I have just come back from a consumer garden-tool brand. It wants a robotic lawn mower for small family gardens, made under contract and sold in DIY stores: 30,000 a year. Buyers are first-time owners with lawns of up to 300 m².

What they need:

- A cut 180 mm wide with the blades at 2,900 rpm, a speed they have settled on for noise. The supply is a 20 V battery. One charge must give an hour's mowing at an average draw of 36 W.
- Grass height set by hand, without tools, from 25 to 50 mm.
- Slopes of 25 %.
- At most 650 mm long, 400 wide and 280 high, to suit their carton and store shelf. At most 8.5 kg, because people carry it across the terrace in one hand.
- It lives outdoors all season and owners hose it down: IPX5.
- It must notice when it runs into something and turn away. People will lift it by whatever they can grab, so the blades must stop within 2 s of a lift or of a press on a stop control. EN 50636-2-107 applies.
- Owners change battery and blades themselves.

It works with the brand's present boundary wire and charging station. The station's tongue is 17 mm wide, tapers to 8 mm at its tip, and has a contact on each side, 116 mm above the lawn. It supplies 21 V at 0.5 A.

They will pay €140 ex works, without station and wire. Returns are charged back to us, so leaks and faded housings cost us money.

Our plant is an injection moulder with an assembly hall. It has no paint shop and no machine for dispensing sealant, and assembly is by hand with electric screwdrivers.

# The design

I start with the hill, because it sizes the drive. At the 8.5 kg limit the mower weighs 83 N. A 25 % slope pulls back with 20 N, and I allow 0.15 of the weight, 12 N, for rolling through grass. That makes 32 N to push.

**Fitting the cutter between the wheels**

Two driven wheels and one caster steer by speed difference alone. Four fixed wheels would have to skid round and scuff the turf, and a steered axle needs a third actuator. The bumper end leads while mowing. The caster end, which I call the nose, backs into the station.

The disc could sit behind the tyres. With a 103 mm guard radius its centre would then be at least 210 mm from the axle. The caster sweeps 74 mm round its pivot, so the tail would end at 210 + 103 + 74 + 74 = 461 mm. With 200 mm of bumper ahead of the axle that is 661 mm, over the limit. So the disc goes between the wheels, which stand 288 mm apart inside, with its centre 80 mm behind the axle. It can't go on the axle line, because the two gearmotors reach to 26 mm from the middle.

The blade circle therefore passes under the motors, and that sets the wheel size. A 150 mm wheel would put the underside of a 36 mm motor at 75 − 18 = 57 mm, below blades set at 60. I take wheels of 214 mm over the lugs.

Each wheel needs 32 N × 0.107 m / 2 = 1.7 N m. A bought brushless gearmotor with a 32 mm planetary gearbox, 169:1, gives 2.6 N m rated and 4.5 peak, at 33 rpm or 0.37 m/s. The wheel overhangs its 6900 bearing by 27.5 mm. Dropping off a kerb at three times half the weight, 125 N, the 10 mm shaft sees 125 × 27.5 / 98 = 35 MPa, and the 8 mm hexagon under the hub about the same.

The cutter is a 45 W brushless motor that drives the disc without gears. Three 0.61 mm blades of hardened 420 steel swing on shoulder screws, so they fold back from a stone. Each pulls outward with 0.003 kg × 0.07 m × (304 rad/s)², about 20 N. That goes into a brass insert rather than into plastic threads.

**A shell that feels**

A separate bumper with switches would notice only what is ahead, and lifting would need its own mechanism. Instead the whole shell floats on four posts. In each, a coil spring bends in a collision: the ball on top stands 22 mm above the bending point and tilts 27°, which gives 10 mm of movement. Rubber buffers take the last 2 mm along the direction of travel. When the shell is lifted, a plunger under the spring rises 8 mm. Hall sensors read magnets on two posts, on the shell and on the caster's stem, which drops 8 mm when that end leaves the ground. One small sensor board serves all four places.

The shell is ASA, as are the tub and lid. Painted ABS would be cheaper resin, but we have no paint shop, and ASA keeps a moulded-in colour in the sun. At 30,000 a year moulds pay for all the plastics. The nose has a waist and a charging port that a vertical pull can't release, so it becomes a separate skirt, drawn toward the nose. The grey top pieces screw on from below.

**One turn for the height**

A motor for the height would add a drive and a bridge, and €140 doesn't leave room for it. A fine screw of 2.5 mm pitch would need 16 turns for 40 mm and could carry no simple scale. I use an acetal screw of 45 mm lead: 320° covers 20 to 60 mm, and a pointer reads the height directly. So steep a screw doesn't hold itself. The cutter's 9 N gives 9 × 45 / 2π = 64 N mm, so a leaf clicks into nine notches. I estimate 0.6 N m per click, to be tested.

The motor hangs in a glass-filled nylon cup on two 8 mm rods. The push that I size for comes from a root that passes under the shell and meets the guard squarely: both drives at peak give 2 × 4.5 / 0.107 = 84 N. With the cup raised, that puts 85 N on each rod's lower end, 41 mm below the cup's bearing: 85 × 41 / 50 = 70 MPa in steel.

**Keeping it dry, and building it**

Most of the electrics sit in a tub under a lid. Without a sealant machine, the joint is a 4 mm foam cord squeezed to 2.8 mm by 14 screws. Lip seals close the three motor shafts, a bellows closes the moving cup, and a breather lets the tub equalise.

The battery is five 18650 cells, 18 V nominal and 2.5 Ah. Cells of 2 Ah cost less, but an hour at 36 W would use all their 36 Wh, and off the station the electronics stop at 14.4 V, before the cells are empty. Ten cells would double the energy, but also the price of one of the dearest bought parts, so I stay with five. The main board lies over the axle and carries a 7 A fuse. The cutter's cable has a loop for the 40 mm of travel, and the lid's sensor wires have loops so that the lid can be raised to unplug them.

Assembly builds up from the tub: drives, bellows, guide and rods, then the cutter with its height screw, boards, port, cord and lid. Battery, guard, disc, caster and wheels follow, and the finished shell presses onto the four ball studs last. Owners reach the battery through a hatch with four screws, and each blade by one screw. Work inside the tub means pulling off the knob and shell first.

**What holds and what doesn't**

- Size: met, at 576 by 360 by 248 mm.
- Mass: estimated at 7.3 kg, so within the limit; to be weighed. Carrying it in one hand is not met safely: the hatch is shaped as a hand grip for now, and that is near the blades.
- Cut: met, 180 mm across the blade corners. The motor is specified for 2,900 rpm at 18 V. Whether its winding keeps that speed down to 14.4 V has to be settled with its maker.
- Height: met, 20 to 60 mm in 5 mm steps.
- Slope: met for torque, 1.7 against 2.6 N m. Grip on wet grass is to be tested.
- One hour at 36 W: not shown yet. The cells are rated at 18 × 2.5 = 45 Wh, for the 36 Wh that it uses. But the station's 21 V reaches them through a diode, so they stop short of their full 21 V. That loss, what is left in the cells at 14.4 V and ageing must together stay within the other 9 Wh, which has to be worked out from the cells' discharge curve. If they don't, a transistor that drops less must replace the diode.
- 300 m²: to be tested. The mower sweeps 0.18 × 0.37 × 3600 = 240 m² an hour, then charges for at least 2.5 / 0.5 = 5 hours.
- Blade stop in 2 s: not met for every lift, the rest to be tested. The controller brakes the motors. After a press on the stop button or a lift, a gate also acts 0.9 s later, whatever the controller does. It shuts off the drives and shorts the cutter motor's windings, because a disc that is merely shut off coasts on. The lift sensors trip it, and so does a tilt sensor on the main board, because raising the bumper end by the tub moves none of the others. But the tilt sensor has to allow the 14° of a 25 % slope. Facing downhill, the bumper end can therefore turn up by 2 × 14 = 28° before it trips. That end is 495 mm from where the caster stands, so it rises 495 × sin 28° = 232 mm, which is too far. What notices this lift sooner has to be worked out.
- Collision sensing and IPX5: to be tested. EN 50636-2-107: not met until a raised bumper end is noticed in time and the grip has moved; then to be tested too.
- Station: met on dimensions. The sprung contacts stand 15 mm apart and cover 110 to 122 mm above the lawn. Boundary coils at both ends are to be tested on the wire.
- Battery and blade changes: met.
- €140: not costed. Parts, mould shares and assembly time have to be added up before release. The hand knob, five cells, shared sensor board and identical left and right wheels serve it.

Some weak spots remain. A centred disc leaves a 90 mm uncut strip along walls. At the end of a collision the wheel arch clears the lugs by only about 2 mm. The tolerances of shell, posts and wheels have to be summed against that, and the arch cut wider if they use it up. Low obstacles can meet the guard without moving the shell, so the controller also reads a jump in drive current as a collision. The hand grip ends 37 mm from the blade circle, so the guard's rim reaches 3 mm below the blades there. Fingers need more: the grip must move to the top of the shell, where lifting also moves the posts. The height limit leaves 280 − 248 = 32 mm there, too little for a bar with a hand round it, so the grip has to be sunk into the shell, and the ball sockets have to carry the chassis. And all three motors at peak would draw 8.2 A, more than the fuse allows, so the controller holds their sum to 6.5 A. With the wheels at their 3.2 A peak, that leaves the cutter 3.3 A. Its 45 W at the shaft take 45 / 0.8 / 18 = 3.1 A, if the motor is 80 % efficient. At 14.4 V they take 3.9 A, so there the controller holds the wheels to 2.6 A.

The model that follows has neither the new grip nor a sensor that notices a raised bumper end in time. Next, with all four holding up its release:

1. Draw the new grip and load the ball sockets.
2. Find a way to sense a raised bumper end, and time the disc's stop without the controller's brake.
3. Mow for an hour on one charge.
4. Tune the collision current on a slope.

design.py (build123d, millimetres) builds the pieces and their assembly, and ends with product, the parts list, where each made piece names the folder of its shop programs. Its other words: bodies: what moves as one, the first standing still; joins: how the copies of a body hold; joints: a tree, each at 0 in the pose drawn; holds_by: the pair that keeps a setting, or hand, or load; lifted: off the floor for this move; stops: copies that meet at the end of a range; loops: pins that close a linkage; couples: gears, screws, belts and cables; rolls: how it runs on the floor; springs: their two ends; cables: drawn only; order: each copy with the way it comes from, and how far; show: about six seconds of the product at work; along: threaded on before the wire is fixed; flexes: a piece that bends as the hinge; slings: cloth or cord fast to two bodies; bends: pressed aside as the other moves; yearly: how many are made in a year; spec: the ratings, loads, sizes and flows of such a product; drives: what moves each axis. Part 1 of 4:

FILE: design.py
"""Robotic lawn mower, 20 V, 180 mm cut. x along the axle, y from the bumper to the caster, z up from the lawn."""
import copy
import functools
import math
from itertools import accumulate

from build123d import *


ADD, CUT, KEEP = Mode.ADD, Mode.SUBTRACT, Mode.INTERSECT
SIDES = (-1, 1)


def pairs(*spots):
    """Each spot and its mirror image across the middle plane."""
    return [(s * x, *rest) for x, *rest in spots for s in SIDES]


def around(radius, angles, centre=(0, 0)):
    return [(centre[0] + radius * math.cos(math.radians(a)), centre[1] + radius * math.sin(math.radians(a))) for a in angles]


# ---- Thread-forming screws: diameter, length, pilot hole, clearance hole, boss
LARGE, MEDIUM, SMALL = (4.2, 16, 3.3, 4.8, 8.5), (3.5, 13, 2.8, 4.0, 7), (2.9, 9.5, 2.3, 3.4, 6)
LENGTH, PILOT, CLEAR, BOSS = 1, 2, 3, 4
CORNERS = (45, 135, 225, 315)
GRIP = 0.098  # interference of what is pressed into or onto a moulding
COVE, ROOT = 0.5, 0.25  # inside corners of mouldings, as a share of the wall: between walls, and at the root of a rib or boss
SCREW_SEAL, SCREW_SEAL_SEAT = (3, 1.5), (6.5, 1.2)  # the O-ring round each motor screw, and its counterbore

# ---- Sculpted skins. A ring is a feature line of the right half, from the middle of the wheel end to the middle of the nose.
SKIN_WALL, SKIRT_WALL, WALL, PLATE, SHUT_LINE = 3.5, 3, 2.5, 3, 0.4
SKIN_FOOT, DECK_Z = 40, 212
SHELL_ROWS = [  # foot (x, y), bumper crease, scoop, cheek, shoulder, fender ridge, edge of the surround, deck (x, y)
    ((0, -200), (0, -198, 93), (0, -194, 116), (0, -189, 136), (0, -182, 157), (0, -163, 189), (0, -146, 199), (0, -104)),
    ((45, -197), (45, -195, 93), (45, -191, 116), (44, -186, 136), (43, -179, 157), (40, -161, 189), (36, -144, 199), (28, -103)),
    ((88, -189), (88, -187, 93), (85, -181, 116), (84, -176, 138), (82, -169, 159), (77, -155, 189), (68, -139, 199), (54, -101)),
    ((124, -177), (123, -175, 94), (118, -165, 116), (117, -162, 143), (115, -156, 163), (106, -145, 190), (89, -132, 200), (72, -98)),
    ((152, -160), (151, -158, 99), (144, -149, 123), (143, -147, 148), (141, -140, 171), (124, -129, 195), (101, -120, 203), (83, -93)),
    ((171, -139), (169, -137, 124), (165, -131, 140), (163, -128, 157), (160, -119, 184), (133, -102, 208), (106, -100, 209), (90, -84)),
    ((178, -110), (176, -108, 145), (175, -106, 162), (174, -102, 177), (172, -91, 203), (139, -72, 226), (109, -72, 217), (94, -67)),
    ((180, -68), (178, -67, 150), (177.5, -65, 170), (177, -63, 190), (176, -56, 221), (142, -42, 240), (112, -44, 223), (97, -44)),
    ((180, -26), (178, -26, 150), (177.5, -25, 170), (177, -25, 195), (176, -21, 230), (143, -14, 247), (114, -18, 227), (98, -18)),
    ((180.5, 15), (178.5, 15, 150), (178, 15, 170), (177.5, 15, 195), (176.5, 16, 231), (144, 16, 248), (115, 16, 232), (99, 16)),
    ((181, 55), (179, 55, 135), (178.5, 55, 160), (178, 56, 185), (177, 56, 221), (145, 50, 242), (117, 55, 235), (100, 55)),
    ((181.5, 90), (180.3, 90, 105), (179.6, 90, 130), (179, 91, 155), (177, 91, 201), (147, 82, 233), (120, 88, 236), (102, 90)),
    ((181.5, 115), (180.6, 115, 80), (180.2, 115, 97), (179.7, 115, 116), (176, 116, 188), (152, 108, 223), (131, 112, 232), (108, 120)),
    ((181.3, 135), (180.5, 135, 75), (180, 135, 95), (179.5, 135, 113), (174, 135, 186), (159, 129, 211), (146, 129, 221), (116, 142)),
    ((180, 158), (179.2, 158, 75), (178.7, 158, 98), (178.2, 158, 118), (172, 157, 187), (160, 153, 206), (151, 151, 216), (120, 162)),
    ((175.5, 197), (174.7, 197, 75), (174.2, 197, 100), (173.6, 197, 126), (165, 196, 191), (155, 193, 206), (146, 191, 214), (120, 195)),
    ((160, 262), (159, 262, 80), (158, 261.5, 110), (157, 261, 141), (150, 254, 195), (145, 251, 205), (137, 247, 212), (114, 243)),
    ((138, 313), (137, 312, 85), (136.5, 311, 118), (136, 310, 152), (130, 305, 198), (126, 302, 205), (119, 297, 210), (100, 287)),
    ((107, 353), (106.3, 352, 90), (105.6, 351, 125), (105, 350, 161), (100, 338, 200), (97, 333, 205), (93, 325, 209), (79, 311)),
    ((58, 375), (57.7, 374, 90), (57.3, 373, 128), (57, 372, 166), (55, 355, 200), (54, 350, 205), (53, 341, 208), (46, 322)),
    ((0, 380), (0, 379, 90), (0, 378, 128), (0, 377, 167), (0, 359, 200), (0, 354, 205), (0, 345, 208), (0, 325))]
SHELL_BLENDS, DECK_COVE = (0, 5, 9, 7, 5, 8, 2, 2, 0, 0), 2  # the cove round the deck lies under the surround
LEDGE_OUT, LEDGE_IN = 3, 7
SURROUND_ROWS = [  # crown, inner ridge, inner edge (without z: level with the top panel), depth of the inner wall
    ((0, -124, 216), (0, -115, 221), (0, -108), 6), ((32, -123, 216), (29, -114, 221), (27, -107), 6),
    ((60, -120, 216), (55, -112, 221), (52, -105), 6), ((80, -116, 217), (73, -109, 221), (66, -103), 6),
    ((90, -107, 219), (81, -102, 223), (72, -97), 6), ((93, -91, 223), (84, -88, 227), (73, -85), 6),
    ((95, -68, 228), (85, -65, 232), (73, -66), 6), ((96, -43, 233), (84, -40, 237), (71, -45), 6),
    ((97, -18, 236), (74, -19, 241), (59, -25), 6), ((98, 16, 240), (73, 16, 244), (58, 14), 6),
    ((99, 55, 243), (74, 55, 247), (59, 55), 8), ((102, 89, 245), (75, 89, 248), (61, 89), 12),
    ((111, 117, 243), (76, 118, 248), (64, 118, 238), 14), ((122, 138, 240), (76, 140, 247), (64, 140, 237), 14),
    ((127, 159, 237), (76, 163, 246), (64, 163, 236), 14), ((126, 195, 233), (76, 197, 242), (64, 198, 233), 14),
    ((118, 246, 227), (75, 243, 236), (64, 243, 228), 13), ((103, 292, 223), (71, 286, 229), (62, 282, 223), 12),
    ((80, 317, 220), (59, 308, 225), (51, 301, 220), 11), ((46, 330, 218), (35, 318, 223), (31, 309, 219), 10),
    ((0, 333, 218), (0, 320, 222), (0, 311, 218), 10)]
SURROUND_BLENDS, SURROUND_BACK_BLENDS = (0, 6, 3, 0, 0), (0, 6, 3, 1.5, 0)
PANEL_CROWN = ((-115, 221), (-45, 233), (20, 240), (100, 243))  # y, z on the centre line
PANEL_CAMBER_R = 800
SKIRT_RINGS = [  # nested arches, from the foot behind the wheel to the middle of the nose
    ((181, 105, 40), (180.5, 112, 90), (178, 152, 135), (169, 218, 146), (156.5, 261, 155), (135.5, 310, 165), (105, 350, 174), (57, 372, 179), (0, 377, 180)),
    ((179, 139, 40), (178, 158, 82), (175.5, 186, 120), (168.5, 220, 133), (157, 261, 141), (136, 310, 152), (105, 350, 161), (57, 372, 165), (0, 377, 166)),
    ((163, 160, 40), (162, 175, 76), (159, 196, 100), (153, 222, 109), (143, 256, 118), (124, 303, 129), (98, 345, 139), (55, 368, 143), (0, 373, 144)),
    ((145, 169, 40), (143, 183, 70), (140, 203, 91), (135, 226, 99), (127, 254, 105), (111, 293, 112), (88, 331, 119), (51, 353, 122), (0, 358, 123)),
    ((143, 181, 40), (141, 193, 64), (138, 210, 82), (134, 230, 89), (126, 255, 92), (111, 293, 93), (87, 331, 93), (51, 353, 93), (0, 358, 93)),
    ((142, 191, 40), (141, 201, 58), (139, 215, 72), (135, 233, 78), (128, 257, 80), (113, 295, 80), (89, 335, 80), (52, 359, 80), (0, 363, 80)),
    ((141, 201, 40), (140, 210, 40), (138, 221, 40), (135, 236, 40), (128, 258, 40), (113, 296, 40), (89, 336, 40), (52, 360, 40), (0, 364, 40))]
SKIRT_BLENDS = (0, 4, 4, 4, 4, 4, 0)
SKIRT_BACK = 95

# ---- Shell, skirt and top
HEM_Z, ARCH_TOP, ARCH_INNER_X = 53, 223, 150
TUCK_Z, TUCK_SWELL, TUCK_ANGLE = 67, 0.6, 6  # the band under the bumper: its crease, what the wall gains there, and its lean
SEAM_Y, SEAM_Z, SEAM_RISE = 126, 117, 0.219  # the seam is a plane, from the foot of the arch to the nose
BUMPER_AXIS_Y, BUMPER_CROWN, BUMPER_FACET = 111, ((306, 123), (297, 150), (284, 170)), 22  # the raised pad: its face (r, z), and the lean of its lower edge
BUMPER_CHEEK, BUMPER_FLARE = ((52, 119, 14), (64, 175)), ((-205, 0, 0), (-155, 42, 4))  # its sides (x, z); at two y, how far they spread and drop
SCOOP_HALF, SCOOP_Y, SCOOP_Z, LIP_HALF, LIP_Y, LIP_Z = 50, 340, 196, 20.5, (341.8, 344), (204.5, 209.5)
BAND_HALF, BAND_Z, BAND_DEPTH, SYMBOL_PITCH, SYMBOL_SIZE, SYMBOL_Z = (73, 91), (175, 198), 0.8, 19, 12, 179
WELL_HALF, WELL_Y, WELL_R, WELL_LIP_Z = 62, 73, 24, 226
PORT_HALF, PORT_Z, PORT_R, PORT_BACK_Y = 63, (88, 137), 11, 349
TRIM_PLAN = [(50, 138), (76, 138, 4), (112, 173, 14), (107, 228, 120), (93, 277, 9), (50, 268)]
SURROUND_SCREWS = pairs((80, -86), (86, -20), (86, 55), (90, 118), (81, 292))
PANEL_SCREWS, TRIM_SCREWS = pairs((40, -70), (40, 42)), [(88, 172), (82, 208)]
SKIRT_SCREWS = pairs((75, 340, 155), (120, 303, 145), (165, 172, 112))  # along y
NOSE_WEBS, SKIRT_STOP_GAP = pairs((25, 353, 158), (100, 328, 151)), 0.2  # with the tabs' webs, these reach down behind the skirt's edge and take a collision off its screws
TAB_THICK, DECK_RIBS = 2.5, ((-54, -25, 25, 54), (-84, -57, -30))  # x and y of the ribs
BUMP_MAGNET, BUMP_MAGNET_Z, BUMP_ANGLE, LIFT_TRAVEL = (0, -30), 176, 27, 8
BUFFER, BUFFER_X, BUFFER_Z, BUFFER_GAP = (16, 8), 25, 191, 8  # rubber buffers take the last 2 mm of a collision

# ---- Chassis
CASE_WALL, FLOOR_Z, NOSE_FLOOR_Z, RIM_Z, LID_Z, HUMP_Z = 3.5, 76, 90, 150, 172, 203
TUB_HALF = [(60, -150, 40), (112, -118, 25), (112, 178, 20), (72, 208, 20), (72, 318, 20)]
TUB_STEP, HUMP_HALF, HUMP_Y, HUMP_DRAFT = (88, 196, 14), 57, (38, 300), 3
RIM_OUT, SEAL_OUT, SEAL_CORD, GROOVE_Z, TONGUE_Z = 6, 1.5, 4, 144.5, 147.3
LID_SCREWS = pairs((35, -160), (122, -96), (122, -42), (122, 48), (122, 160), (82, 283), (48, 328))
BAY_HALF, BAY_Y, BAY_ROOF_Z, HATCH_LAP, GASKET, GASKET_SET = 58, (-114, -40), 123, (14, 9), 3, 2  # foam gaskets, squeezed by a third
HATCH_SCREWS, HATCH_STOP_D, GRIP_Z = pairs((65.5, -100), (65.5, -54)), 6.8, 98.5
BATTERY_X, PLUG_WINDOW = -9, (32, 55, -94, -58)  # the pack plugs into the main board through the roof of its bay, with room for a finger at the latch
NOTCH_X, NOTCH_Y, NOTCH_Z, VENT = -82, (-78, -33), 112, (-95, -67)
SWITCH_AT, SWITCH_HOLE, SWITCH_GASKET, SWITCH_TAB = (-95, -46), (19.4, 12.9), (1, 0.8), (3.5, 17)  # the main switch, in the notch's roof; gasket: free, squeezed
SWITCH_PANEL, SWITCH_RELIEF = 1.2, 1.5  # a 19 x 13 snap-in rocker grips 1.25 to 2 in this hole, gasket included: the roof is thinned round it from inside
CELL_D, CELL_LENGTH, CELL_COUNT, PAD_THICK = 18.6, 65, 5, 5  # 18650 cells in their sleeve
BOARD_THICK, BOARD_CORNER, BOARD_HOLE, MAIN_BOARD_Z, LOOP_BOARD_Z, KEY_BOARD_Z = 1.6, 2, 3.2, 135, 110, 204
MAIN_BOARD, MAIN_BOARD_SCREWS = (52, -120, 22), [*pairs((45, -106), (45, -48)), (0, 14)]  # half width, y from, y to
LOOP_BOARD, LOOP_BOARD_SCREWS, LOOP_BOARDS_Y = (58, -12, 12), pairs((52, 2)), (296, -130.5)  # one at the nose, one turned round behind the bumper
KEY_BOARD, KEY_BOARD_SCREWS = (32, 168, 285), [*pairs((26, 189), (26, 236)), (0, 274)]
HALL_BOARD, HALL_SCREW_X = (21, -7, 7), 17
GROMMET_Z, GROMMET_HOLE, WIRE_X = 133, 11, 1.3  # the charging lead's plug passes this hole
COMBS_Y, COMB_X, COMB_Z = (62, 106, 150), (90, 105.5), 120  # notched ribs that carry the cables
SOCKETS = {"cutter": (-52, 4), "left motor": (-52, -27), "right motor": (52, -27), "battery": (44.5, -84), "switch": (39, -66), "charger": (52, 4), "keys": (18, 22),
           "nose loop": (-36, 22), "bumper loop": (-2, -97), "left lift": (-52, -96), "right lift": (52, -96), "caster lift": (38, 22), "collision": (8.5, -48)}  # on the main board
HALL_WIRE_D = 1  # AWG 26, the thickest insulation that the Hall boards' JST GH plugs take
KEY_SOCKET, LOOP_SOCKET, HALL_SOCKET, LEAD_ANGLE, POWER_PITCH = (0, 198), (-26, -7), (-8.5, -6.3), 212, 3.96

# ---- Drive wheels; on wheel and drive pieces z runs outward along the axle
AXLE_Z, WHEEL_X, TYRE_WIDTH, TREAD_R, RIM_R, FACE_R = 107, 144, 31, 101, 94, 91
LUGS, LUG_LENGTH, LUG_ROOT, LUG_TIP = 16, 17.5, 6.5, 4.5
SPOKES, WINDOW, FIELD, FIELD_Z = 5, (33, 81, 6.5, 15), (30, 84, 8, 35), 24  # inner and outer radius, inner and outer half width
FACE_CROWN, FACE_WALL, WEB_Z, CAP_R = ((25, 29.3), (58, 32), (84, 29.8)), 2, (17, 20), 23
POCKET_DEPTH, POCKET_SIDES = 3, (-3.9, -1.4)  # each red window is a pocket with sloping sides
WHEEL_HUB, WHEEL_HUB_Z, WHEEL_HUB_PLAY, WHEEL_BOSS_R, WHEEL_WASHER = (16, 13, 5.5), (2.5, 20, 25), 0.08, 12, (5.3, 20, 1.2)  # hub: across flats, neck, hole
FACE_GAP, FACE_CHAMFER = 0.4, 1  # keep the gates' scars off the wheel's rim, and the face's foot off the cove there
WHEEL_TURN = {-1: -6, 1: 24}
SEAT_X, SEAT_BORE, SEAT_SCREW_R, HOUSING_FLANGE = 126, 45, 30, 4
GEAR_SCREW_R, AXLE_D, AXLE_FLATS, AXLE_END = 16.5, 10, 8, 164  # 32 mm planetary gearmotor
AXLE_BEARING, AXLE_BEARING_X, AXLE_SEAL_X = (10, 22, 6), 129, 137  # bearing 6900

# ---- Cutter, drawn at its greatest height
CUTTER, CUT_HEIGHT, CUT_TRAVEL = (0, 80), 60, 40
DISC_R, DISC_Z, PIVOT_R, BLADE_ANGLES, DISC_SCREW_R, DISC_SEAT_Z = 78.5, 64, 62, (30, 150, 270), 10, 66
BLADE_REACH, BLADE_HEEL, BLADE_WIDTH, BLADE_THICK, BLADE_HOLE, BLADE_BEVEL = 27.5, 12, 18, 0.61, 6.3, 15
SHOULDER_D, SHOULDER_LENGTH, BLADE_HEAD, BLADE_THREAD = 6, 1.3, (10, 2.2), 6.5
INSERT_D, INSERT_LENGTH, INSERT_MOUTH = 5.6, 6, 1.7
HUB_D, HUB_Z, HUB_PILOT, HUB_BORE, HUB_EDGE, SHAFT_D, SHAFT_FLAT = 28, (68.5, 75.5), 11, 8, 0.4, 7.98, 3.5
GUARD_R, GUARD_SCREW_R, GUARD_ANGLES, FENCE_HALF, FENCE_Z = 103, 27.5, (90, 210, 330), (70, 80), CUT_HEIGHT - 3
CUP_R, CUP_Z, MOTOR_Z, MOTOR_SIZE, MOTOR_SCREW_R = 33.5, (76.5, 194), 84, (45, 62), 18
TOWER_R, TOWER_Z, GUIDE_Z, GUIDE_SCREW_R = 48.5, 116, 117.6, 59
CUFF_R, CUFF_Z, CUFF_WALL, CLAMP_BAND = 31.5, 85.5, 2, (7, 0.6)  # the bellows' lower cuff and its ear clamp
GLAND_GAP, GLAND_Z, GLAND_WALL = 2, 111.5, 2.5  # its upper cuff, squeezed by a fifth between tower and guide
ROD_X, ROD_Y, ROD_D, ROD_BORE, ROD_LENGTH, EAR_LENGTH = 30, 36, 8, 8.2, 80, 26  # the rods stand in line with the nut, so it doesn't cock the cup
KNOB, KNOB_Z, KNOB_D, KNOB_TURN = (0, 127), (213, 237), (60, 55, 44), 135
THREAD_R, THREAD_DEPTH, THREAD_LEAD, THREAD_Z, RIDGE_WIDTH, COLLAR_R = 11.5, 2.5, 45, (128, CUP_Z[1]), (2.5, 7), 12.2  # the whole travel takes less than a turn
NUT_HALF, NUT_LENGTH, NUT_PLAY = 6.5, 24, 0.3
JOURNAL_D, STEM_D, STEM_FLAT, STEM_TOP, KNOB_RING = 16, 12, 4.5, 234, (11.5, 1.5)
KNOB_MOUTH_Z, KNOB_LEAD_IN, KNOB_GLAND, SCREW_END_PLAY = KNOB_Z[0] + 3, (2, 18), 2, 1  # the lead-in (length, angle) is wider at its mouth than the O-ring
KNOB_RING_Z = KNOB_MOUTH_Z + KNOB_LEAD_IN[0]
CLICKS, CLICK_DEPTH, TICK_R = 9, 1.1, (31.5, 35, 33.5)  # a notch and a tick for each 5 mm of height
DETENT_SCREWS, DETENT_PEGS, DETENT_SPAN, DETENT_LEAF, DETENT_PRELOAD = pairs((27, 65)), pairs((34, 65)), 46, (1.6, 6.5), 0.5  # from the cutter's axis

# ---- Caster
CASTER, TRAIL, CASTER_R, CASTER_WIDTH, CASTER_HUB = (0, 260), 35, 38, 48, 20
ARM_D, ARM_BEND, ARM_Z, ARM_X, ARM_TOP = 6.35, 9.5, 72, 40, 134.5
SWIVEL_BEARING, SWIVEL_BEARING_Z = (6.35, 19.05, 7.14), (88, 113)  # inch bearing R4A
ARM_STEM_D, CASTER_DROP, CASTER_MAGNET, RETAINER = 6.3, 8, (6.5, 12, 3), (6.26, 11, 0.8)  # off the ground the stem slides down, and a sensor over its magnet stops the blades
CASTER_DOME, CASTER_SENSOR_Z = ((34, 123), (16, ARM_TOP + 1.5)), ARM_TOP + 6.5  # the tub closes over the stem in two steps (bore, roof)
CASTER_SCREWS, SHIELD_R, CASTER_PLATE_R = around(45, (135, 210, 330)), 37, 52

# ---- Shell posts
SENSING_POSTS, PLAIN_POSTS = pairs((74, -62)), pairs((92, 238))
POSTS = SENSING_POSTS + PLAIN_POSTS
POST_FLOOR_Z, POST_WELL_D, POST_SCREW_Y, PLUNGER_D, POST_KEY = 153, 25, 17.5, 13, (2.4, 10.8)  # key: width, and distance from the axis
PLUNGER_CHAMFER = 0.6  # leads the foot into its well, and clears the cove there
SOCKET_HOLE, SOCKET_MOUTH_R, SOCKET_LIP, NECK_R = 17, 4.4, 1.8, 2.4
POST_SPRING, POST_SPRING_Z, LIFT_SPRING, BALL_Z, BALL_D = (14, 1.8), (180, 199.8), (17, 1), 212, 11  # springs: outside, wire
POST_PITCH, SPIGOT_R, SPIGOT_LENGTH, POST_RING, LIFT_MAGNET, LIFT_MAGNET_Z = 3, 5.8, 5.5, (25, 1.5), (5, 4), 154.2
BOOT_WALL, BOOT_STRETCH, BOOT_FOLDS, BOOT_PITCH, BOOT_FOLD_R = 1, 0.4, 3, 6, (9, 14)
BOOT_FOOT_R, BOOT_BEAD_R, BOOT_BEAD_Z = 9.1, 10.5, LID_Z + WALL + 3  # the boot's foot hooks under this bead on the cap
STUD_RIM_R, STUD_RIM_Z, STUD_SEAT_R = 9.5, POST_SPRING_Z[1] + 1, 7.5  # the boot's lip lies on the stud's rim and seals round the seat

# ---- Console and port
CONSOLE_HALF, CONSOLE_Y, CONSOLE_R, CONSOLE_Z, DIAL_Z = 52, (84, 296), 22, 212, 212.4
CONSOLE_FOOT = 1.5  # the rim is widest this far up, so that the mould's seam and the gate's scar stand clear of the gasket
CONSOLE_SCREWS = pairs((40, 104), (41, 176), (41, 266))
LAMPS, LAMP_D, KEY_HALF, KEY_Y, KEY_BLOCK_Z, KEY_TOP_Z = pairs((8, 174), (24, 174)), 4, 31, (195, 230), 227, 235
SWITCH_HEIGHT, KEY_GAP, KEY_FLANGE = 5.05, 0.2, 1.9
STOP_HALF, STOP_Y, STOP_PIVOT, STOP_SWING, STOP_SPRING_AT, STOP_MAGNETS = 33, (246, 288), (252, 219), 5, KEY_BOARD_SCREWS[-1], pairs((12, 281))
STOP_SPRING, STOP_SEAT_Z, STOP_LUG_X, STOP_PIN = (9, 0.7), 221, 26, (3, 64)
HORN_X, HORN_Y, HORN_Z, PORT_SCREWS, CONTACT_SCREW = (12, 37), (320, 343), (88, 133), pairs((29, 330)), (16.5, 330)
CONTACT_REST, TERMINAL_THICK, TERMINAL_REACH, TERMINAL_TURN = 10, 0.6, 10, 65
CONTACT_X, CONTACT_Z, CONTACT_THICK, CONTACT_WIDTH, CONTACT_WING, CONTACT_FLARE, CONTACT_BEND = 7.5, (110, 122), 0.46, 8, 4, 30, 1.4


# ---- Sketches and small features
def outline(points):
    """A closed wire through corners (u, v), or (u, v, radius) where they are rounded."""
    corners, arcs = [Vector(p[0], p[1]) for p in points], []
    for i, p in enumerate(corners):
        a, b = (corners[i - 1] - p).normalized(), (corners[(i + 1) % len(corners)] - p).normalized()
        radius, half = points[i][2] if len(points[i]) > 2 else 0, math.radians(a.get_angle(b)) / 2
        back = radius / math.tan(half)
        arcs.append((p + a * back, p + (a + b).normalized() * (radius / math.sin(half) - radius), p + b * back) if radius else (p,))
    edges = []
    for arc, after in zip(arcs, arcs[1:] + arcs[:1]):
        edges += [Edge.make_three_point_arc(*arc)] if len(arc) > 1 else []
        edges.append(Edge.make_line(arc[-1], after[0]))
    return Wire(edges)


def grown(points, by):
    """The corners of an anticlockwise outline, moved outward; the radii follow."""
    out = []
    for before, p, after in zip(points[-1:] + points[:-1], points, points[1:] + points[:1]):
        a, b = Vector(p[0] - before[0], p[1] - before[1]).normalized(), Vector(after[0] - p[0], after[1] - p[1]).normalized()
        shift = Vector(a.Y + b.Y, -a.X - b.X) * (by / (1 + a.dot(b)))
        out.append((p[0] + shift.X, p[1] + shift.Y, *(max(r + math.copysign(1, a.cross(b).Z) * by, 0.3) for r in p[2:])))
    return out


def whole(half):
    """A right half outline and its mirror image."""
    return [*half, *((-x, *rest) for x, *rest in reversed(half))]


def oblong(x0, x1, y0, y1, radius=0):
    return [(x, y, radius)[:3 if radius else 2] for x, y in ((x0, y0), (x1, y0), (x1, y1), (x0, y1))]


def sketch(points, level=0.0, grow=0.0, on=Plane.XY):
    return Face(outline(grown(points, grow) if grow else points)).moved(on.offset(level).location)


def profile(*points):
    """A sketch of (r, z) corners, to revolve about z."""
    return sketch(list(points), on=Plane.XZ)


def closed(arc, corners):
    """A sketch of an arc and (r, z) corners, to revolve about z."""
    points = [arc @ 1, *(Vector(r, 0, z) for r, z in corners), arc @ 0]
    return Face(Wire([arc, *(Edge.make_line(a, b) for a, b in zip(points, points[1:]))]))


def block(points, z0, z1, draft=1.0, grow=0.0, mode=ADD, on=Plane.XY):
    """An outline drawn from z0 to z1, narrowing by its draft on the way."""
    return loft([sketch(points, z0, grow, on), sketch(points, z1, grow - abs(z1 - z0) * math.tan(math.radians(draft)), on)], ruled=True, mode=mode)


def pegs(spots, d, root, tip, draft=1.0, on=Plane.XY):
    """Round bosses or core pins from root to tip, d across at the tip."""
    radius = d / 2 + abs(tip - root) * math.tan(math.radians(draft))
    planes = [Plane(on.from_local_coords((x, y, root)), on.x_dir, on.z_dir * math.copysign(1, tip - root)) for x, y in spots]
    return [Solid.make_cone(radius, d / 2, abs(tip - root), p) if draft else Solid.make_cylinder(d / 2, abs(tip - root), p) for p in planes]


def holes(spots, d, z0, z1, on=Plane.XY):
    add(pegs(spots, d, z0, z1, 0, on), mode=CUT)


def cored(spots, d, mouth, floor, on=Plane.XY):
    """Deep holes on drafted pins, d across half way down."""
    add(pegs(spots, d - abs(floor - mouth) * math.tan(math.radians(0.6)), mouth, floor, 0.6, on), mode=CUT)


def sharp_edges(shape, where, inside=True):
    """The sharp inside corners of a solid, or its sharp outside edges, whose middle point is where(p)."""
    sides, found = {}, []
    for face in shape.faces():
        for edge in face.edges():
            sides.setdefault(edge, []).append(face)
    for edge, faces in sides.items():
        if len(faces) == 2 and edge.length > 1e-3 and where(p := edge @ 0.5):
            turn = faces[0].normal_at(p).cross(faces[1].normal_at(p)).dot(edge % 0.5)
            found += [edge] * ((-turn if inside else turn) > 0.3)
    return found


def level(*heights):
    return lambda p: any(abs(p.Z - z) < 1e-3 for z in heights)


def blunted(solid, radius, where):
    """The solid with its sharp outside edges rounded; those of a room become the inside corners of its moulding."""
    return solid.fillet(radius, sharp_edges(solid, where, inside=False))


def cove(builder, radius, where=lambda p: True):
    """Rounds a moulding's inside corners."""
    fillet(sharp_edges(builder.part, where), radius)


def round_off(builder, radius, where=lambda p: True):
    """Rounds the outside edges of a moulding, or of its room."""
    fillet(sharp_edges(builder.part, where, inside=False), radius)


def across(points, x0, x1):
    """A side view of (y, z) corners, drawn along x."""
    return Solid.extrude(sketch(points, x0, on=Plane.YZ), (x1 - x0, 0, 0))


def skin_of(line, thick):
    """The corners of a wall of even thickness about an open line, rounded at its folds."""
    points, sides = [Vector(p) for p in line], ([], [])
    ways = [(b - a).normalized() for a, b in zip(points, points[1:])]
    for p, a, b in zip(points, ways[:1] + ways, ways + ways[-1:]):
        for side, sign in zip(sides, SIDES):
            q = p + Vector(a.Y + b.Y, -a.X - b.X) * (sign * thick / 2 / (1 + a.dot(b)))
            side.append((q.X, q.Y, thick * 0.8) if sign * a.cross(b).Z > 1e-6 else (q.X, q.Y))
    return sides[0] + sides[1][::-1]


def polygon(sides, flats):
    return around(flats / 2 / math.cos(math.pi / sides), [(k + 0.5) * 360 / sides for k in range(sides)])


AXIS = [(0, 0)]
NOSE_TABS = [spot for spot in SKIRT_SCREWS if abs(spot[0]) < ARCH_INNER_X]
FRONT = Plane((0, 0, 0), (-1, 0, 0), (0, 1, 0))  # seen from the nose: u = -x, v = z, level = y
TUB_PLAN = whole(TUB_HALF)
CONSOLE_PLAN = oblong(-CONSOLE_HALF, CONSOLE_HALF, *CONSOLE_Y, CONSOLE_R)
BAY_PLAN = oblong(-BAY_HALF, BAY_HALF, *BAY_Y, 6)
HATCH_PLAN = oblong(-BAY_HALF - HATCH_LAP[0], BAY_HALF + HATCH_LAP[0], BAY_Y[0] - HATCH_LAP[1], BAY_Y[1] + HATCH_LAP[1], 8)
HUMP_PLAN = oblong(-HUMP_HALF, HUMP_HALF, *HUMP_Y, 22)
PAD_PLAN, CONSOLE_LAP = oblong(-38, 38, -21, 21, 4), (0.5, -4)
KEY_PLAN = oblong(-KEY_HALF, KEY_HALF, *KEY_Y, 7)
SWITCH_PLAN = oblong(*(s * size / 2 for size in SWITCH_HOLE for s in SIDES))
PORT_PLAN = oblong(-PORT_HALF, PORT_HALF, *PORT_Z, PORT_R)
WELL_PLAN = oblong(-WELL_HALF, WELL_HALF, WELL_Y, 200, WELL_R)
GUIDE_SCREWS, RODS = around(GUIDE_SCREW_R, CORNERS), pairs((ROD_X, ROD_Y))
SEAT_SCREWS, GEAR_SCREWS, MOTOR_SCREWS = around(SEAT_SCREW_R, (30, 150, 210, 330)), around(GEAR_SCREW_R, (0, 90, 180, 270)), around(MOTOR_SCREW_R, CORNERS)
POST_SCREWS = [(x, y + s * POST_SCREW_Y) for x, y in POSTS for s in SIDES]
HALL_SEATS = [*((x, y, POST_FLOOR_Z - 3.5) for x, y in SENSING_POSTS), (*BUMP_MAGNET, LID_Z - 10)]
LOOP_SCREWS = [(x, at + s * y) for at, s in zip(LOOP_BOARDS_Y, (1, -1)) for x, y in LOOP_BOARD_SCREWS]
BUFFER_SEATS = [(y + s * (HUMP_Z - BUFFER_Z) * math.tan(math.radians(HUMP_DRAFT)), s) for y, s in zip(HUMP_Y, SIDES)]  # y, and the way that they face
SCREW_AT, KNOB_RANGE = (0, KNOB[1] - CUTTER[1]), 360 * CUT_TRAVEL / THREAD_LEAD


def moved(spots, by):
    return [(x + by[0], y + by[1]) for x, y in spots]


# ---- Skins
def through(points, steps=2):
    """The points, with further ones between them on a smooth curve that doesn't overshoot."""
    points = [Vector(p) for p in points]
    rates = [b - a for a, b in zip(points, points[1:])]
    slopes = [Vector(*(2 * p * q / (p + q) if p * q > 0 else 0 for p, q in zip(a, b))) for a, b in zip(rates, rates[1:])]
    slopes = [Vector(rates[0].X, 0, 0) if points[0].X == 0 else rates[0], *slopes, Vector(rates[-1].X, 0, 0)]
    out = []
    for a, b, p, q in zip(points, points[1:], slopes, slopes[1:]):
        for t in (k / steps for k in range(steps)):
            out.append(a * ((1 + 2 * t) * (1 - t) ** 2) + p * (t * (1 - t) ** 2) + b * (t * t * (3 - 2 * t)) + q * (t * t * (t - 1)))
    return out + points[-1:]


def headings(ring):
    """The direction of a ring at each of its points; it crosses the middle plane squarely."""
    ways = [((b - a).normalized() + (c - b).normalized()).normalized() for a, b, c in zip(ring, ring[1:], ring[2:])]
    return [Vector(1, 0, 0) if abs(ring[0].X) < 1e-6 else (ring[1] - ring[0]).normalized(), *ways, Vector(-1, 0, 0)]


def widened(ring, by, rise=0.0, z=None):
    """A ring moved outward in plan, and up, or to the level z."""
    moved = [p + Vector(t.Y, -t.X, 0).normalized() * by for p, t in zip(ring, headings(ring))]
    return [Vector(p.X, p.Y, p.Z + rise if z is None else z) for p in moved]


def sunk(rings, depth):
    """The rings of the surface that lies depth under these, mitred at the creases."""
    out = []
    for i, ring in enumerate(rings):
        row = []
        for j, (p, t) in enumerate(zip(ring, headings(ring))):
            normals = [t.cross(b[j] - a[j]).normalized() for a, b in list(zip(rings, rings[1:]))[max(i - 1, 0):i + 1]]
            row.append(p - (normals[0] + normals[-1]) * (depth / (1 + normals[0].dot(normals[-1]))))
        out.append(row)
    return out


def spacing(rings):
    """Curve parameters that all rings of one skin share."""
    steps = [sum((r[j + 1] - r[j]).length for r in rings) / len(rings) for j in range(len(rings[0]) - 1)]
    return [0, *accumulate(steps)]


def curve(ring, marks):
    ways = headings(ring)
    ends = [ways[0] * ((ring[1] - ring[0]).length / marks[1]), ways[-1] * ((ring[-1] - ring[-2]).length / (marks[-1] - marks[-2]))]
    return Edge.make_spline(ring, ends, parameters=marks, scale=False)


def strips(rings, blends, marks):
    """Both halves of the surface through the rings: ruled bands, rounded over blends[i] each side of ring i."""
    def toward(i, k):
        return [p + (q - p) * (1 / ((q - p).length ** 3 / blends[i] ** 3 + 12) ** (1 / 3)) for p, q in zip(rings[i], rings[k])]
    faces, last = [], curve(rings[0], marks)
    for i in range(1, len(rings)):
        if blends[i]:
            a, b = toward(i, i - 1), toward(i, i + 1)
            arch = [curve(r, marks) for r in (a, [(p + q) / 4 + c / 2 for p, c, q in zip(a, rings[i], b)], b)]
            faces += [Face.make_surface_from_curves(last, arch[0]), *Shell.make_loft([Wire([e]) for e in arch]).faces()]
            last = arch[2]
        else:
            faces.append(Face.make_surface_from_curves(last, last := curve(rings[i], marks)))
    return faces + [f.mirror(Plane.YZ) for f in faces]


def lid_of(ring, marks):
    """The flat face inside a level ring."""
    return Face(Wire([curve(ring, marks), curve(ring, marks).mirror(Plane.YZ)]))


def at_level(ring, z):
    return [Vector(p.X, p.Y, z) for p in ring]


def panel_z(x, y):
    """Height of the top panel's face."""
    crown = sum(z * math.prod((y - b) / (a - b) for b, _ in PANEL_CROWN if b != a) for a, z in PANEL_CROWN)
    return crown - x * x / (2 * PANEL_CAMBER_R)


@functools.cache
def shell_rings():
    foot, *creases, edge, deck = zip(*SHELL_ROWS)
    edge = through(edge)
    return [through([(*p, SKIN_FOOT) for p in foot]), *map(through, creases), widened(edge, LEDGE_OUT), widened(edge, -LEDGE_IN), through([(*p, DECK_Z) for p in deck])]


@functools.cache
def shell_body(depth=0.0):
    """The solid inside the shell's skin, or depth under it."""
    rings, marks, blends = shell_rings(), spacing(shell_rings()), SHELL_BLENDS
    if depth:
        rings = sunk([*rings, widened(rings[-1], -4)], depth)[:-1]
        rings = [at_level(rings[0], SKIN_FOOT - depth), *rings[1:-1], at_level(rings[-1], DECK_Z - depth)]
    else:  # the band under the bumper tucks in on the outside only, from a level crease where the mould parts
        crease = widened([p + (q - p) * ((TUCK_Z - p.Z) / (q.Z - p.Z)) for p, q in zip(*rings[:2])], TUCK_SWELL)
        foot = widened(crease, (SKIN_FOOT - TUCK_Z) * math.tan(math.radians(TUCK_ANGLE)), z=SKIN_FOOT)
        rings, blends = [foot, crease, *rings[1:], widened(rings[-1], -4)], (0, *blends[:-2], DECK_COVE, 0)
    return Solid(Shell([*strips(rings, blends, marks), lid_of(rings[0], marks), lid_of(rings[-1], marks)]))


@functools.cache
def surround_rings():
    """Outer rings, inner rings and their parameters. The outer rim lies on the shell's ledge."""
    crown, ridge, edge, drop = zip(*SURROUND_ROWS)
    rim = widened(through([row[6] for row in SHELL_ROWS]), 0, SHUT_LINE)
    edge = [p if len(p) == 3 else (*p, panel_z(*p)) for p in edge]
    foot = widened(through([(x, y, z - d) for (x, y, z), d in zip(edge, drop)]), -0.7)
    outer = [rim, widened(rim, -0.03, 1.5), through(crown), through(ridge), through(edge), foot]
    under = sunk(outer[1:], WALL)
    inner = [widened(rim, -3.5), *under[1:-1], widened(foot, WALL - 0.7)]
    return outer, inner, spacing(shell_rings())


@functools.cache
def surround_body(which="wall"):
    """The surround's wall, the solid under its "face", or the solid under its "back"."""
    outer, inner, marks = surround_rings()
    face, back = (outer, (0, *SURROUND_BLENDS)), ([outer[0], *inner, outer[-1]], (0, *SURROUND_BACK_BLENDS, 0))
    if which == "wall":
        return Solid(Shell([*strips(*face, marks), *strips(*back, marks)]))
    rings, blends = face if which == "face" else back
    land = widened(outer[0], 16)
    feet = widened(land, 4, z=DECK_Z - 25), widened(outer[-1], -4, z=DECK_Z - 25)
    base = lid_of(feet[0], marks).make_holes([lid_of(feet[1], marks).outer_wire()])
    return Solid(Shell([*strips([feet[0], land, *rings, feet[1]], (0, 0, *blends, 0), marks), base]))


@functools.cache
def skirt_body(depth=0.0):
    """The solid behind the skirt's skin, or depth under it."""
    rings = [through(r) for r in SKIRT_RINGS]
    marks, foot = spacing(rings), SKIN_FOOT - depth
    if depth:
        rings = [[Vector(r[0].X, r[0].Y, foot), *r[1:]] for r in sunk(rings, -depth)]
        rings[-1] = at_level(rings[-1], foot)
    back = [Vector(p.X * (1 + (p.Y - SKIRT_BACK) / 5000), SKIRT_BACK - depth, p.Z + (p.Y - SKIRT_BACK) * (k > 0) / 12) for k, p in enumerate(rings[0])]
    skin = Shell(strips([back, *rings], (0, *SKIRT_BLENDS), marks))
    sill = Edge.make_line(back[0], Vector(-back[0].X, back[0].Y, foot))
    lids = [Face(Wire([sill, *(e for e in skin.edges() if all(abs(axis(e @ t) - level) < 1e-3 for t in (0, 0.5, 1)))]))
            for axis, level in ((lambda p: p.Z, foot), (lambda p: p.Y, SKIRT_BACK - depth))]
    return Solid(Shell([*skin.faces(), *lids]))


# ---- Shell, skirt, surround, panel and trims
def seam_z(y):
    return SEAM_Z + (y - SEAM_Y) * SEAM_RISE


@functools.cache
def underside():
    """All that lies under the shell's hem, arches and seam."""
    start, flank, foot, hem = (0, -124, 106), (0, -128, 67), (0, -133, 57), (0, -143, HEM_Z)
    corners = [hem, (0, -280, HEM_Z), (0, -280, 10), (0, 460, 10), (0, 460, seam_z(460)), (0, SEAM_Y, SEAM_Z)]
    lines = [Edge.make_line(a, b) for a, b in zip(corners, corners[1:])]
    arch = [Edge.make_three_point_arc(corners[-1], (0, 0, ARCH_TOP), start), Edge.make_line(start, flank), Edge.make_three_point_arc(flank, foot, hem)]
    side = Solid.extrude(Face(Wire(lines + arch)).moved(Pos(ARCH_INNER_X, 0, 0)), (100, 0, 0))
    return across([p[1:] for p in corners], -ARCH_INNER_X, ARCH_INNER_X).fuse(side, side.mirror(Plane.YZ))


def nose_scoop(grow):
    """The finger scoop at the nose, grown by a wall for the inside."""
    plan = oblong(-SCOOP_HALF, SCOOP_HALF, SCOOP_Y + 4, 390, 6)
    scoop = Solid.make_loft([sketch(plan, z, grow + out).outer_wire() for z, out in ((SCOOP_Z - grow, 0), (SCOOP_Z + 16, 7))], True)
    return blunted(scoop, COVE * SKIN_WALL + grow, level(SCOOP_Z - grow))


def bumper_ring(inset, lean):
    """The pad's face or a surface behind it, turned about the bumper's axis; under the face it leans back by that angle."""
    crown = [Vector(r - inset, 0, z) for r, z in BUMPER_CROWN]
    foot = crown[0] - Vector(math.tan(math.radians(lean)), 0, 1) * 16
    corners = [crown[2], Vector(crown[2].X - 2, 0, foot.Z), foot, crown[0]]
    section = Face(Wire([Edge.make_three_point_arc(*crown), *(Edge.make_line(a, b) for a, b in zip(corners, corners[1:]))]))
    return Solid.revolve(section, 90, Axis.Z).moved(Pos(0, BUMPER_AXIS_Y, 0) * Rot(0, 0, 225))


def bumper_pad():
    """The pad on the bumper: it rises out of the shoulder, and steps back to the skin in a facet along its sides and foot."""
    cheeks = [sketch(whole([(x + out, z - drop, *r) for x, z, *r in BUMPER_CHEEK]), y, on=FRONT).outer_wire() for y, out, drop in BUMPER_FLARE]
    return bumper_ring(0, BUMPER_FACET) & Solid.make_loft(cheeks, True)


def bumper_hollow():
    """Cores the pad from behind, and runs out downward so that the core draws."""
    return bumper_ring(SKIN_WALL + 0.8, -1) & Solid.extrude(sketch(whole([(63, 100), (61, 175)]), -210, on=FRONT), (0, 60, 0))


def symbol_band():
    """The sunken band at the nose, which leaves eight warning symbols and their dividers standing."""
    nose = shell_body() & Solid.make_box(240, 90, 40, Plane((-120, 300, BAND_Z[0] - 8)))

    def upright(points):
        spots = [Vector(x, max(p.Y for p, _ in nose.find_intersection_points(Axis((x, 0, z), (0, 1, 0)))), BAND_Z[0] - 6) for x, z in points]
        return Solid.extrude(Face(Wire.make_polygon(spots)), (0, 0, 40))
    low, high, half = SYMBOL_Z, SYMBOL_Z + SYMBOL_SIZE, SYMBOL_SIZE / 2
    steps = [k / 7 for k in range(-7, 8)]
    band = upright([(BAND_HALF[0] * t, BAND_Z[0]) for t in steps] + [(-BAND_HALF[1] * t, BAND_Z[1]) for t in steps])
    places = [(k - 3.5) * SYMBOL_PITCH for k in range(8)]
    symbols = [upright([(x - half, low), (x + half, low), (x, high)] if k % 2 else oblong(x - half, x + half, low, high)) for k, x in enumerate(places)]
    dividers = [upright(oblong(x + SYMBOL_PITCH / 2 - 0.6, x + SYMBOL_PITCH / 2 + 0.6, low - 1.5, high + 2)) for x in places[:-1]]
    return band.cut(*symbols, *dividers).cut(nose.moved(Pos(0, -BAND_DEPTH, 0)))


@functools.cache
def shell_outside():
    return shell_body().cut(symbol_band()).cut(nose_scoop(0)).fuse(bumper_pad())


def tab_plan(x, y, reach=0):
    """A tab seen from above; with reach it runs on into the side wall."""
    return oblong(*sorted((x - math.copysign(5.5, x), x + math.copysign(5.5 + reach, x))), y - TAB_THICK, y, 0.8)


def skirt_tabs(reach=0):
    """Forked tabs that hang from the shell and take the skirt's screws."""
    with BuildPart() as tabs:
        for x, y, z in SKIRT_SCREWS:
            block(tab_plan(x, y), z - 4, z + 4, 0)
            block(tab_plan(x, y, reach * (abs(x) > ARCH_INNER_X)), z + 4, DECK_Z + 2, -0.6)
            add(Solid.extrude(sketch(oblong(-x - 1.6, -x + 1.6, z - 8, z + 1.6, 1.5), y - 4, on=FRONT), (0, 5, 0)), mode=CUT)
    return tabs.solids()


def rib_along_y(x, y0, y1, tip, root, thick):
    """A hanging rib, that thick at its tip, which thickens upward by its draft."""
    half = thick / 2 + (root - tip) * math.tan(math.radians(0.6))
    return Solid.extrude(sketch([(x - thick / 2, tip), (x + thick / 2, tip), (x + half, root), (x - half, root)], -y0, on=Plane.XZ), (0, y1 - y0, 0))


@functools.cache
def skirt_stops():
    """What stays of the shell under the seam: at each web a wedge that ends just behind the skirt's wall."""
    hollow, stops = skirt_body(SKIRT_WALL).moved(Pos(0, -SKIRT_STOP_GAP, 0)), []
    for x, y, z in NOSE_TABS + NOSE_WEBS:
        wedge = across([(y + 2, seam_z(y + 2) + 1), (y + 38, seam_z(y + 38) - 11), (y + 38, seam_z(y + 38) + 1)], x - 4, x + 4)
        stops += (wedge & rib_along_y(x, y, y + 40, z, DECK_Z, 6) & hollow).solids()
    return stops


def deck_fittings():
    """The deck's ribs, the buffers' buttresses and the stalk of the collision magnet."""
    (xs, ys), low = DECK_RIBS, DECK_Z - SKIN_WALL - 8
    with BuildPart() as fittings:
        for (seat, way), run in zip(BUFFER_SEATS, (51, 25)):  # a plate meets each buffer, and a gusset ties it to the deck
            face, foot = seat + way * (BUFFER[1] + BUFFER_GAP), BUFFER_Z - BUFFER[0] / 2
            gusset = [(face + way, foot), (face + way * 4, foot), (face + way * run, low + 1), (face + way * (run + 0.2), DECK_Z + 1), (face + way, DECK_Z + 1)]
            for x in (s * BUFFER_X for s in SIDES):
                block(oblong(x - 7, x + 7, *sorted((face, face + way * 2))), foot, DECK_Z + 1, -0.6)
                add(across(gusset, x - 3, x + 3) & rib_along_y(x, face - 60, face + 60, foot - 1, DECK_Z + 1, 1.6))
        cove(fittings, ROOT * WALL)
        cells = [oblong(x0 + 1.1, x1 - 1.1, y0 + 1.1, y1 - 1.1, 1.5) for x0, x1 in zip(xs, xs[1:]) for y0, y1 in zip(ys, ys[1:])]
        frame = block(oblong(xs[0] - 1.1, xs[-1] + 1.1, ys[0] - 1.1, ys[-1] + 1.1, 3.7), DECK_Z, low, 1, mode=Mode.PRIVATE)
        add(frame.cut(*(block(cell, DECK_Z, low, -1, mode=Mode.PRIVATE) for cell in cells)))
        add(pegs([BUMP_MAGNET], 14, DECK_Z, BUMP_MAGNET_Z))
        holes([BUMP_MAGNET], 10.1, BUMP_MAGNET_Z, BUMP_MAGNET_Z + 5)
    return fittings.solids()


@functools.cache
def shell_room():
    """The hollow under the shell, less the scoop, the tabs and the deck's fittings, each with a cove at its root."""
    root = ROOT * SKIN_WALL
    with BuildPart() as webs:
        for x, y, z in NOSE_TABS:  # a web ties each tab to the wall
            add(rib_along_y(x, y - 1, y + 40, z + 6, DECK_Z + 2, 1.2))
        for x, y, z in NOSE_WEBS:
            block(oblong(x - 0.7, x + 0.7, y + 1, y + 40, 0.5), z + 6, DECK_Z + 2, -0.6)
    room = shell_body(SKIN_WALL).fuse(bumper_hollow()).cut(nose_scoop(SKIN_WALL))
    room = blunted(room, COVE * SKIN_WALL, lambda p: p.Y > SCOOP_Y - 10 and p.Z > SCOOP_Z - 6)
    room = blunted(room.cut(*skirt_tabs(reach=25)), root, lambda p: any(abs(p.X - x) < 14 and abs(p.Y - y) < 5 and p.Z > z + 5 for x, y, z in SKIRT_SCREWS))
    room = blunted(room.cut(*webs.solids()), 0.5, lambda p: any(abs(p.X - x) < 2 and p.Y > y and p.Z > z + 7 for x, y, z in NOSE_TABS + NOSE_WEBS))
    return blunted(room.cut(*deck_fittings()), root, lambda p: level(DECK_Z - SKIN_WALL)(p) and p.Y < WELL_Y)


def shell_openings():
    """The well and the holes for sockets and screws, through the deck; the hollow of the stalk."""
    plan = whole([(14, -14, 10), (14, WELL_Y - 7, 6), (69, WELL_Y - 7, 30), (69, 314.5, 30)])  # runs on under the top panel
    well = Solid.make_loft([sketch(plan, z, g).outer_wire() for z, g in ((DECK_Z - 4.5, 0), (DECK_Z + 1, 0.3))], True)
    screws = SURROUND_SCREWS + PANEL_SCREWS + pairs(*TRIM_SCREWS)
    return [well, *pegs(POSTS, SOCKET_HOLE, DECK_Z + 1, DECK_Z - 4, 0), *pegs(screws, SMALL[CLEAR] + 0.6, DECK_Z + 1, DECK_Z - 4, 0), *pegs([BUMP_MAGNET], 9, DECK_Z + 1, BUMP_MAGNET_Z + 7)]


def make_shell():
    with BuildPart() as shell:
        add(shell_outside().cut(underside().cut(*skirt_tabs(), *skirt_stops())).cut(*shell_openings()))
        add(shell_room(), mode=CUT)
    return shell.part


def skirt_span():
    """The skirt's side view: the seam above, the arch behind and the hem below."""
    return across([(SEAM_Y, SEAM_Z), (SEAM_Y, HEM_Z, 22), (175, HEM_Z), (400, HEM_Z + 7), (400, seam_z(400))], -220, 220)


@functools.cache
def skirt_room():
    """The hollow behind the skirt, less its screw bosses and the collar of the port, which has a cove at its root."""
    hollow, start = skirt_body(SKIRT_WALL), PORT_BACK_Y - 24
    collar = block(PORT_PLAN, start, 385, -3, WALL - (PORT_BACK_Y - start) * math.tan(math.radians(3)), Mode.PRIVATE, FRONT)
    room = blunted(hollow.cut(collar), COVE * WALL, lambda p: p.Y > start + 1 and abs(p.X) < PORT_HALF + 6 and PORT_Z[0] - 6 < p.Z < PORT_Z[1] + 6)
    behind = block(PORT_PLAN, start - 1, PORT_BACK_Y, 0, 7, Mode.PRIVATE, FRONT)
    bosses = [pegs([(-x, z)], SMALL[BOSS], y + 45, y, 0.6, FRONT)[0] for x, y, z in SKIRT_SCREWS]
    return room.cut(behind).fuse(hollow & behind).cut(*bosses)


def skirt_pilots():
    """The bosses' holes, cored up to the wall."""
    walls = [max(p.Y for p, _ in skirt_body(SKIRT_WALL).find_intersection_points(Axis((x, y, z), (0, 1, 0)))) for x, y, z in SKIRT_SCREWS]
    return [pegs([(-x, z)], SMALL[PILOT] - 0.2, y - 1, wall - 1, 0.6, FRONT)[0] for (x, y, z), wall in zip(SKIRT_SCREWS, walls)]


def port_mouth():
    return Solid.make_loft([sketch(PORT_PLAN, y, g, FRONT).outer_wire() for y, g in ((320, -1.5), (390, 2.2))], True)


def make_skirt():
    with BuildPart() as skirt:
        add(skirt_body() & skirt_span())
        add(skirt_room(), mode=CUT)
        add([port_mouth(), *skirt_pilots()], mode=CUT)
    return skirt.part


def trim_field(grow, side=1):
    """The plan of a trim, which widens upward by its draft."""
    field = Solid.make_loft([sketch(TRIM_PLAN, DECK_Z + rise, grow + out).outer_wire() for rise, out in ((-40, -0.9), (50, 0.3))], True)
    return field if side > 0 else field.mirror(Plane.YZ)


def deck_bosses(spots, under):
    """Screw bosses that stand on the shell's deck and end inside the wall under that face."""
    roof = under.moved(Pos(0, 0, -WALL / 2))
    return [s for peg in pegs(spots, SMALL[BOSS], DECK_Z + 40, DECK_Z, 0.6) for s in (peg & roof).solids()]


def deck_pilots(spots, under):
    """Their holes, cored up to the wall."""
    tops = [max(p.Z for p, _ in under.find_intersection_points(Axis((x, y, 0), (0, 0, 1)))) for x, y in spots]
    depths = [min(top - 2.8 - DECK_Z, 22) for top in tops]
    return [pegs([spot], SMALL[PILOT] + 0.1 - depth / 48, DECK_Z - 1, DECK_Z + depth, 0.6)[0] for spot, depth in zip(spots, depths)]

def scoop_lip():
    """The tab that hangs from the surround's rim into the finger scoop."""
    low, top = LIP_Z
    with BuildPart() as lip:
        block(oblong(-LIP_HALF - 1, LIP_HALF + 1, *LIP_Y), top, low - 1)
        add(Solid.extrude(sketch(whole([(LIP_HALF - 0.5, low, 3), (LIP_HALF, top)]), LIP_Y[0] - 1, on=FRONT), (0, 4, 0)), mode=KEEP)
    return lip.solid()


def make_surround():
    with BuildPart() as surround:
        add([surround_body(), scoop_lip()])
        add([trim_field(0, s) for s in SIDES], mode=CUT)
        add(deck_bosses(SURROUND_SCREWS, surround_body("face")))
        add(deck_pilots(SURROUND_SCREWS, surround_body("face")), mode=CUT)
    return surround.part


def make_right_trim():
    with BuildPart() as trim:
        add(surround_body() & trim_field(-SHUT_LINE))
        add(deck_bosses(TRIM_SCREWS, surround_body("face")))
        add(deck_pilots(TRIM_SCREWS, surround_body("face")), mode=CUT)
    return trim.part


def make_left_trim():
    with BuildPart() as trim:
        add(mirror(make_right_trim(), Plane.YZ, mode=Mode.PRIVATE))
    return trim.part


@functools.cache
def panel_body(depth=0.0):
    """The solid under the top panel's face, or depth under it."""
    sections = []
    for y in range(-130, 131, 52):
        arch = [(x, y, panel_z(x, y) - depth) for x in (-100, 0, 100)]
        feet = [arch[2], (100, y, DECK_Z - 20), (-100, y, DECK_Z - 20), arch[0]]
        sections.append(Wire([Edge.make_three_point_arc(*arch), *(Edge.make_line(a, b) for a, b in zip(feet, feet[1:]))]))
    return Solid.make_loft(sections)


@functools.cache
def panel_field():
    """The panel's outline: the surround's inner edge less the shut line, as far as the well; its two horns end bluntly."""
    outer, _, marks = surround_rings()
    field = Solid.extrude(lid_of(widened(outer[4], -SHUT_LINE - 0.4, z=DECK_Z - 10), marks), (0, 0, 60))
    return field & Solid.make_box(200, 210, 80, Plane((-100, WELL_Y + 10 - 210, DECK_Z - 20)))


def well_body(grow):
    return Solid.make_loft([sketch(WELL_PLAN, z, grow + out).outer_wire() for z, out in ((WELL_LIP_Z - 1 + grow / WALL, 0), (WELL_LIP_Z + 25, 1.5))], True)


def panel_room():
    """The hollow under the panel, less the rear wall of the well and the bosses, each with a cove at its root."""
    def roof(p):
        return abs(p.Z - panel_z(p.X, p.Y) + WALL) < 0.5
    room = blunted(panel_body(WALL).cut(well_body(WALL)), COVE * WALL, lambda p: roof(p) and abs(p.X) < WELL_HALF + 5 and 0 < p.Y < 125)
    return blunted(room.cut(*deck_bosses(PANEL_SCREWS, panel_body())), ROOT * WALL, lambda p: roof(p) and any(math.dist((p.X, p.Y), spot) < 5 for spot in PANEL_SCREWS))


def make_top_panel():
    with BuildPart() as panel:
        add(panel_body() & panel_field())
        add(panel_room(), mode=CUT)
        add([well_body(0), *deck_pilots(PANEL_SCREWS, panel_body())], mode=CUT)
    return panel.part


# ---- Chassis
def tub_body(depth):
    """The tub's outside, or the room depth inside it; the floor steps up over the caster."""
    levels = []
    for plan, floor, inset in ((whole([*TUB_HALF[:3], TUB_STEP]), FLOOR_Z, 0.4), (TUB_PLAN, NOSE_FLOOR_Z, 0)):
        with BuildPart() as level:
            block(plan, RIM_Z, floor + depth, 1.5, -depth - inset)
            fillet(level.faces().sort_by(Axis.Z)[0].edges(), 6 - depth)
        levels.append(level.solid())
    return levels[0].fuse(levels[1])


def axle_plane(side):
    return Plane((0, 0, AXLE_Z), (0, side, 0), (side, 0, 0))


def lug_planes():
    """A plane on each lid screw, with x toward the tub's wall."""
    return [Plane((x, y, 0), (0, -math.copysign(1, y), 0) if y < TUB_HALF[0][1] or y > TUB_HALF[-1][1] else (-math.copysign(1, x), 0, 0), (0, 0, 1)) for x, y in LID_SCREWS]


def seat_bore(side):
    return pegs(AXIS, SEAT_BORE, SEAT_X, 105, 0.6, axle_plane(side))[0]
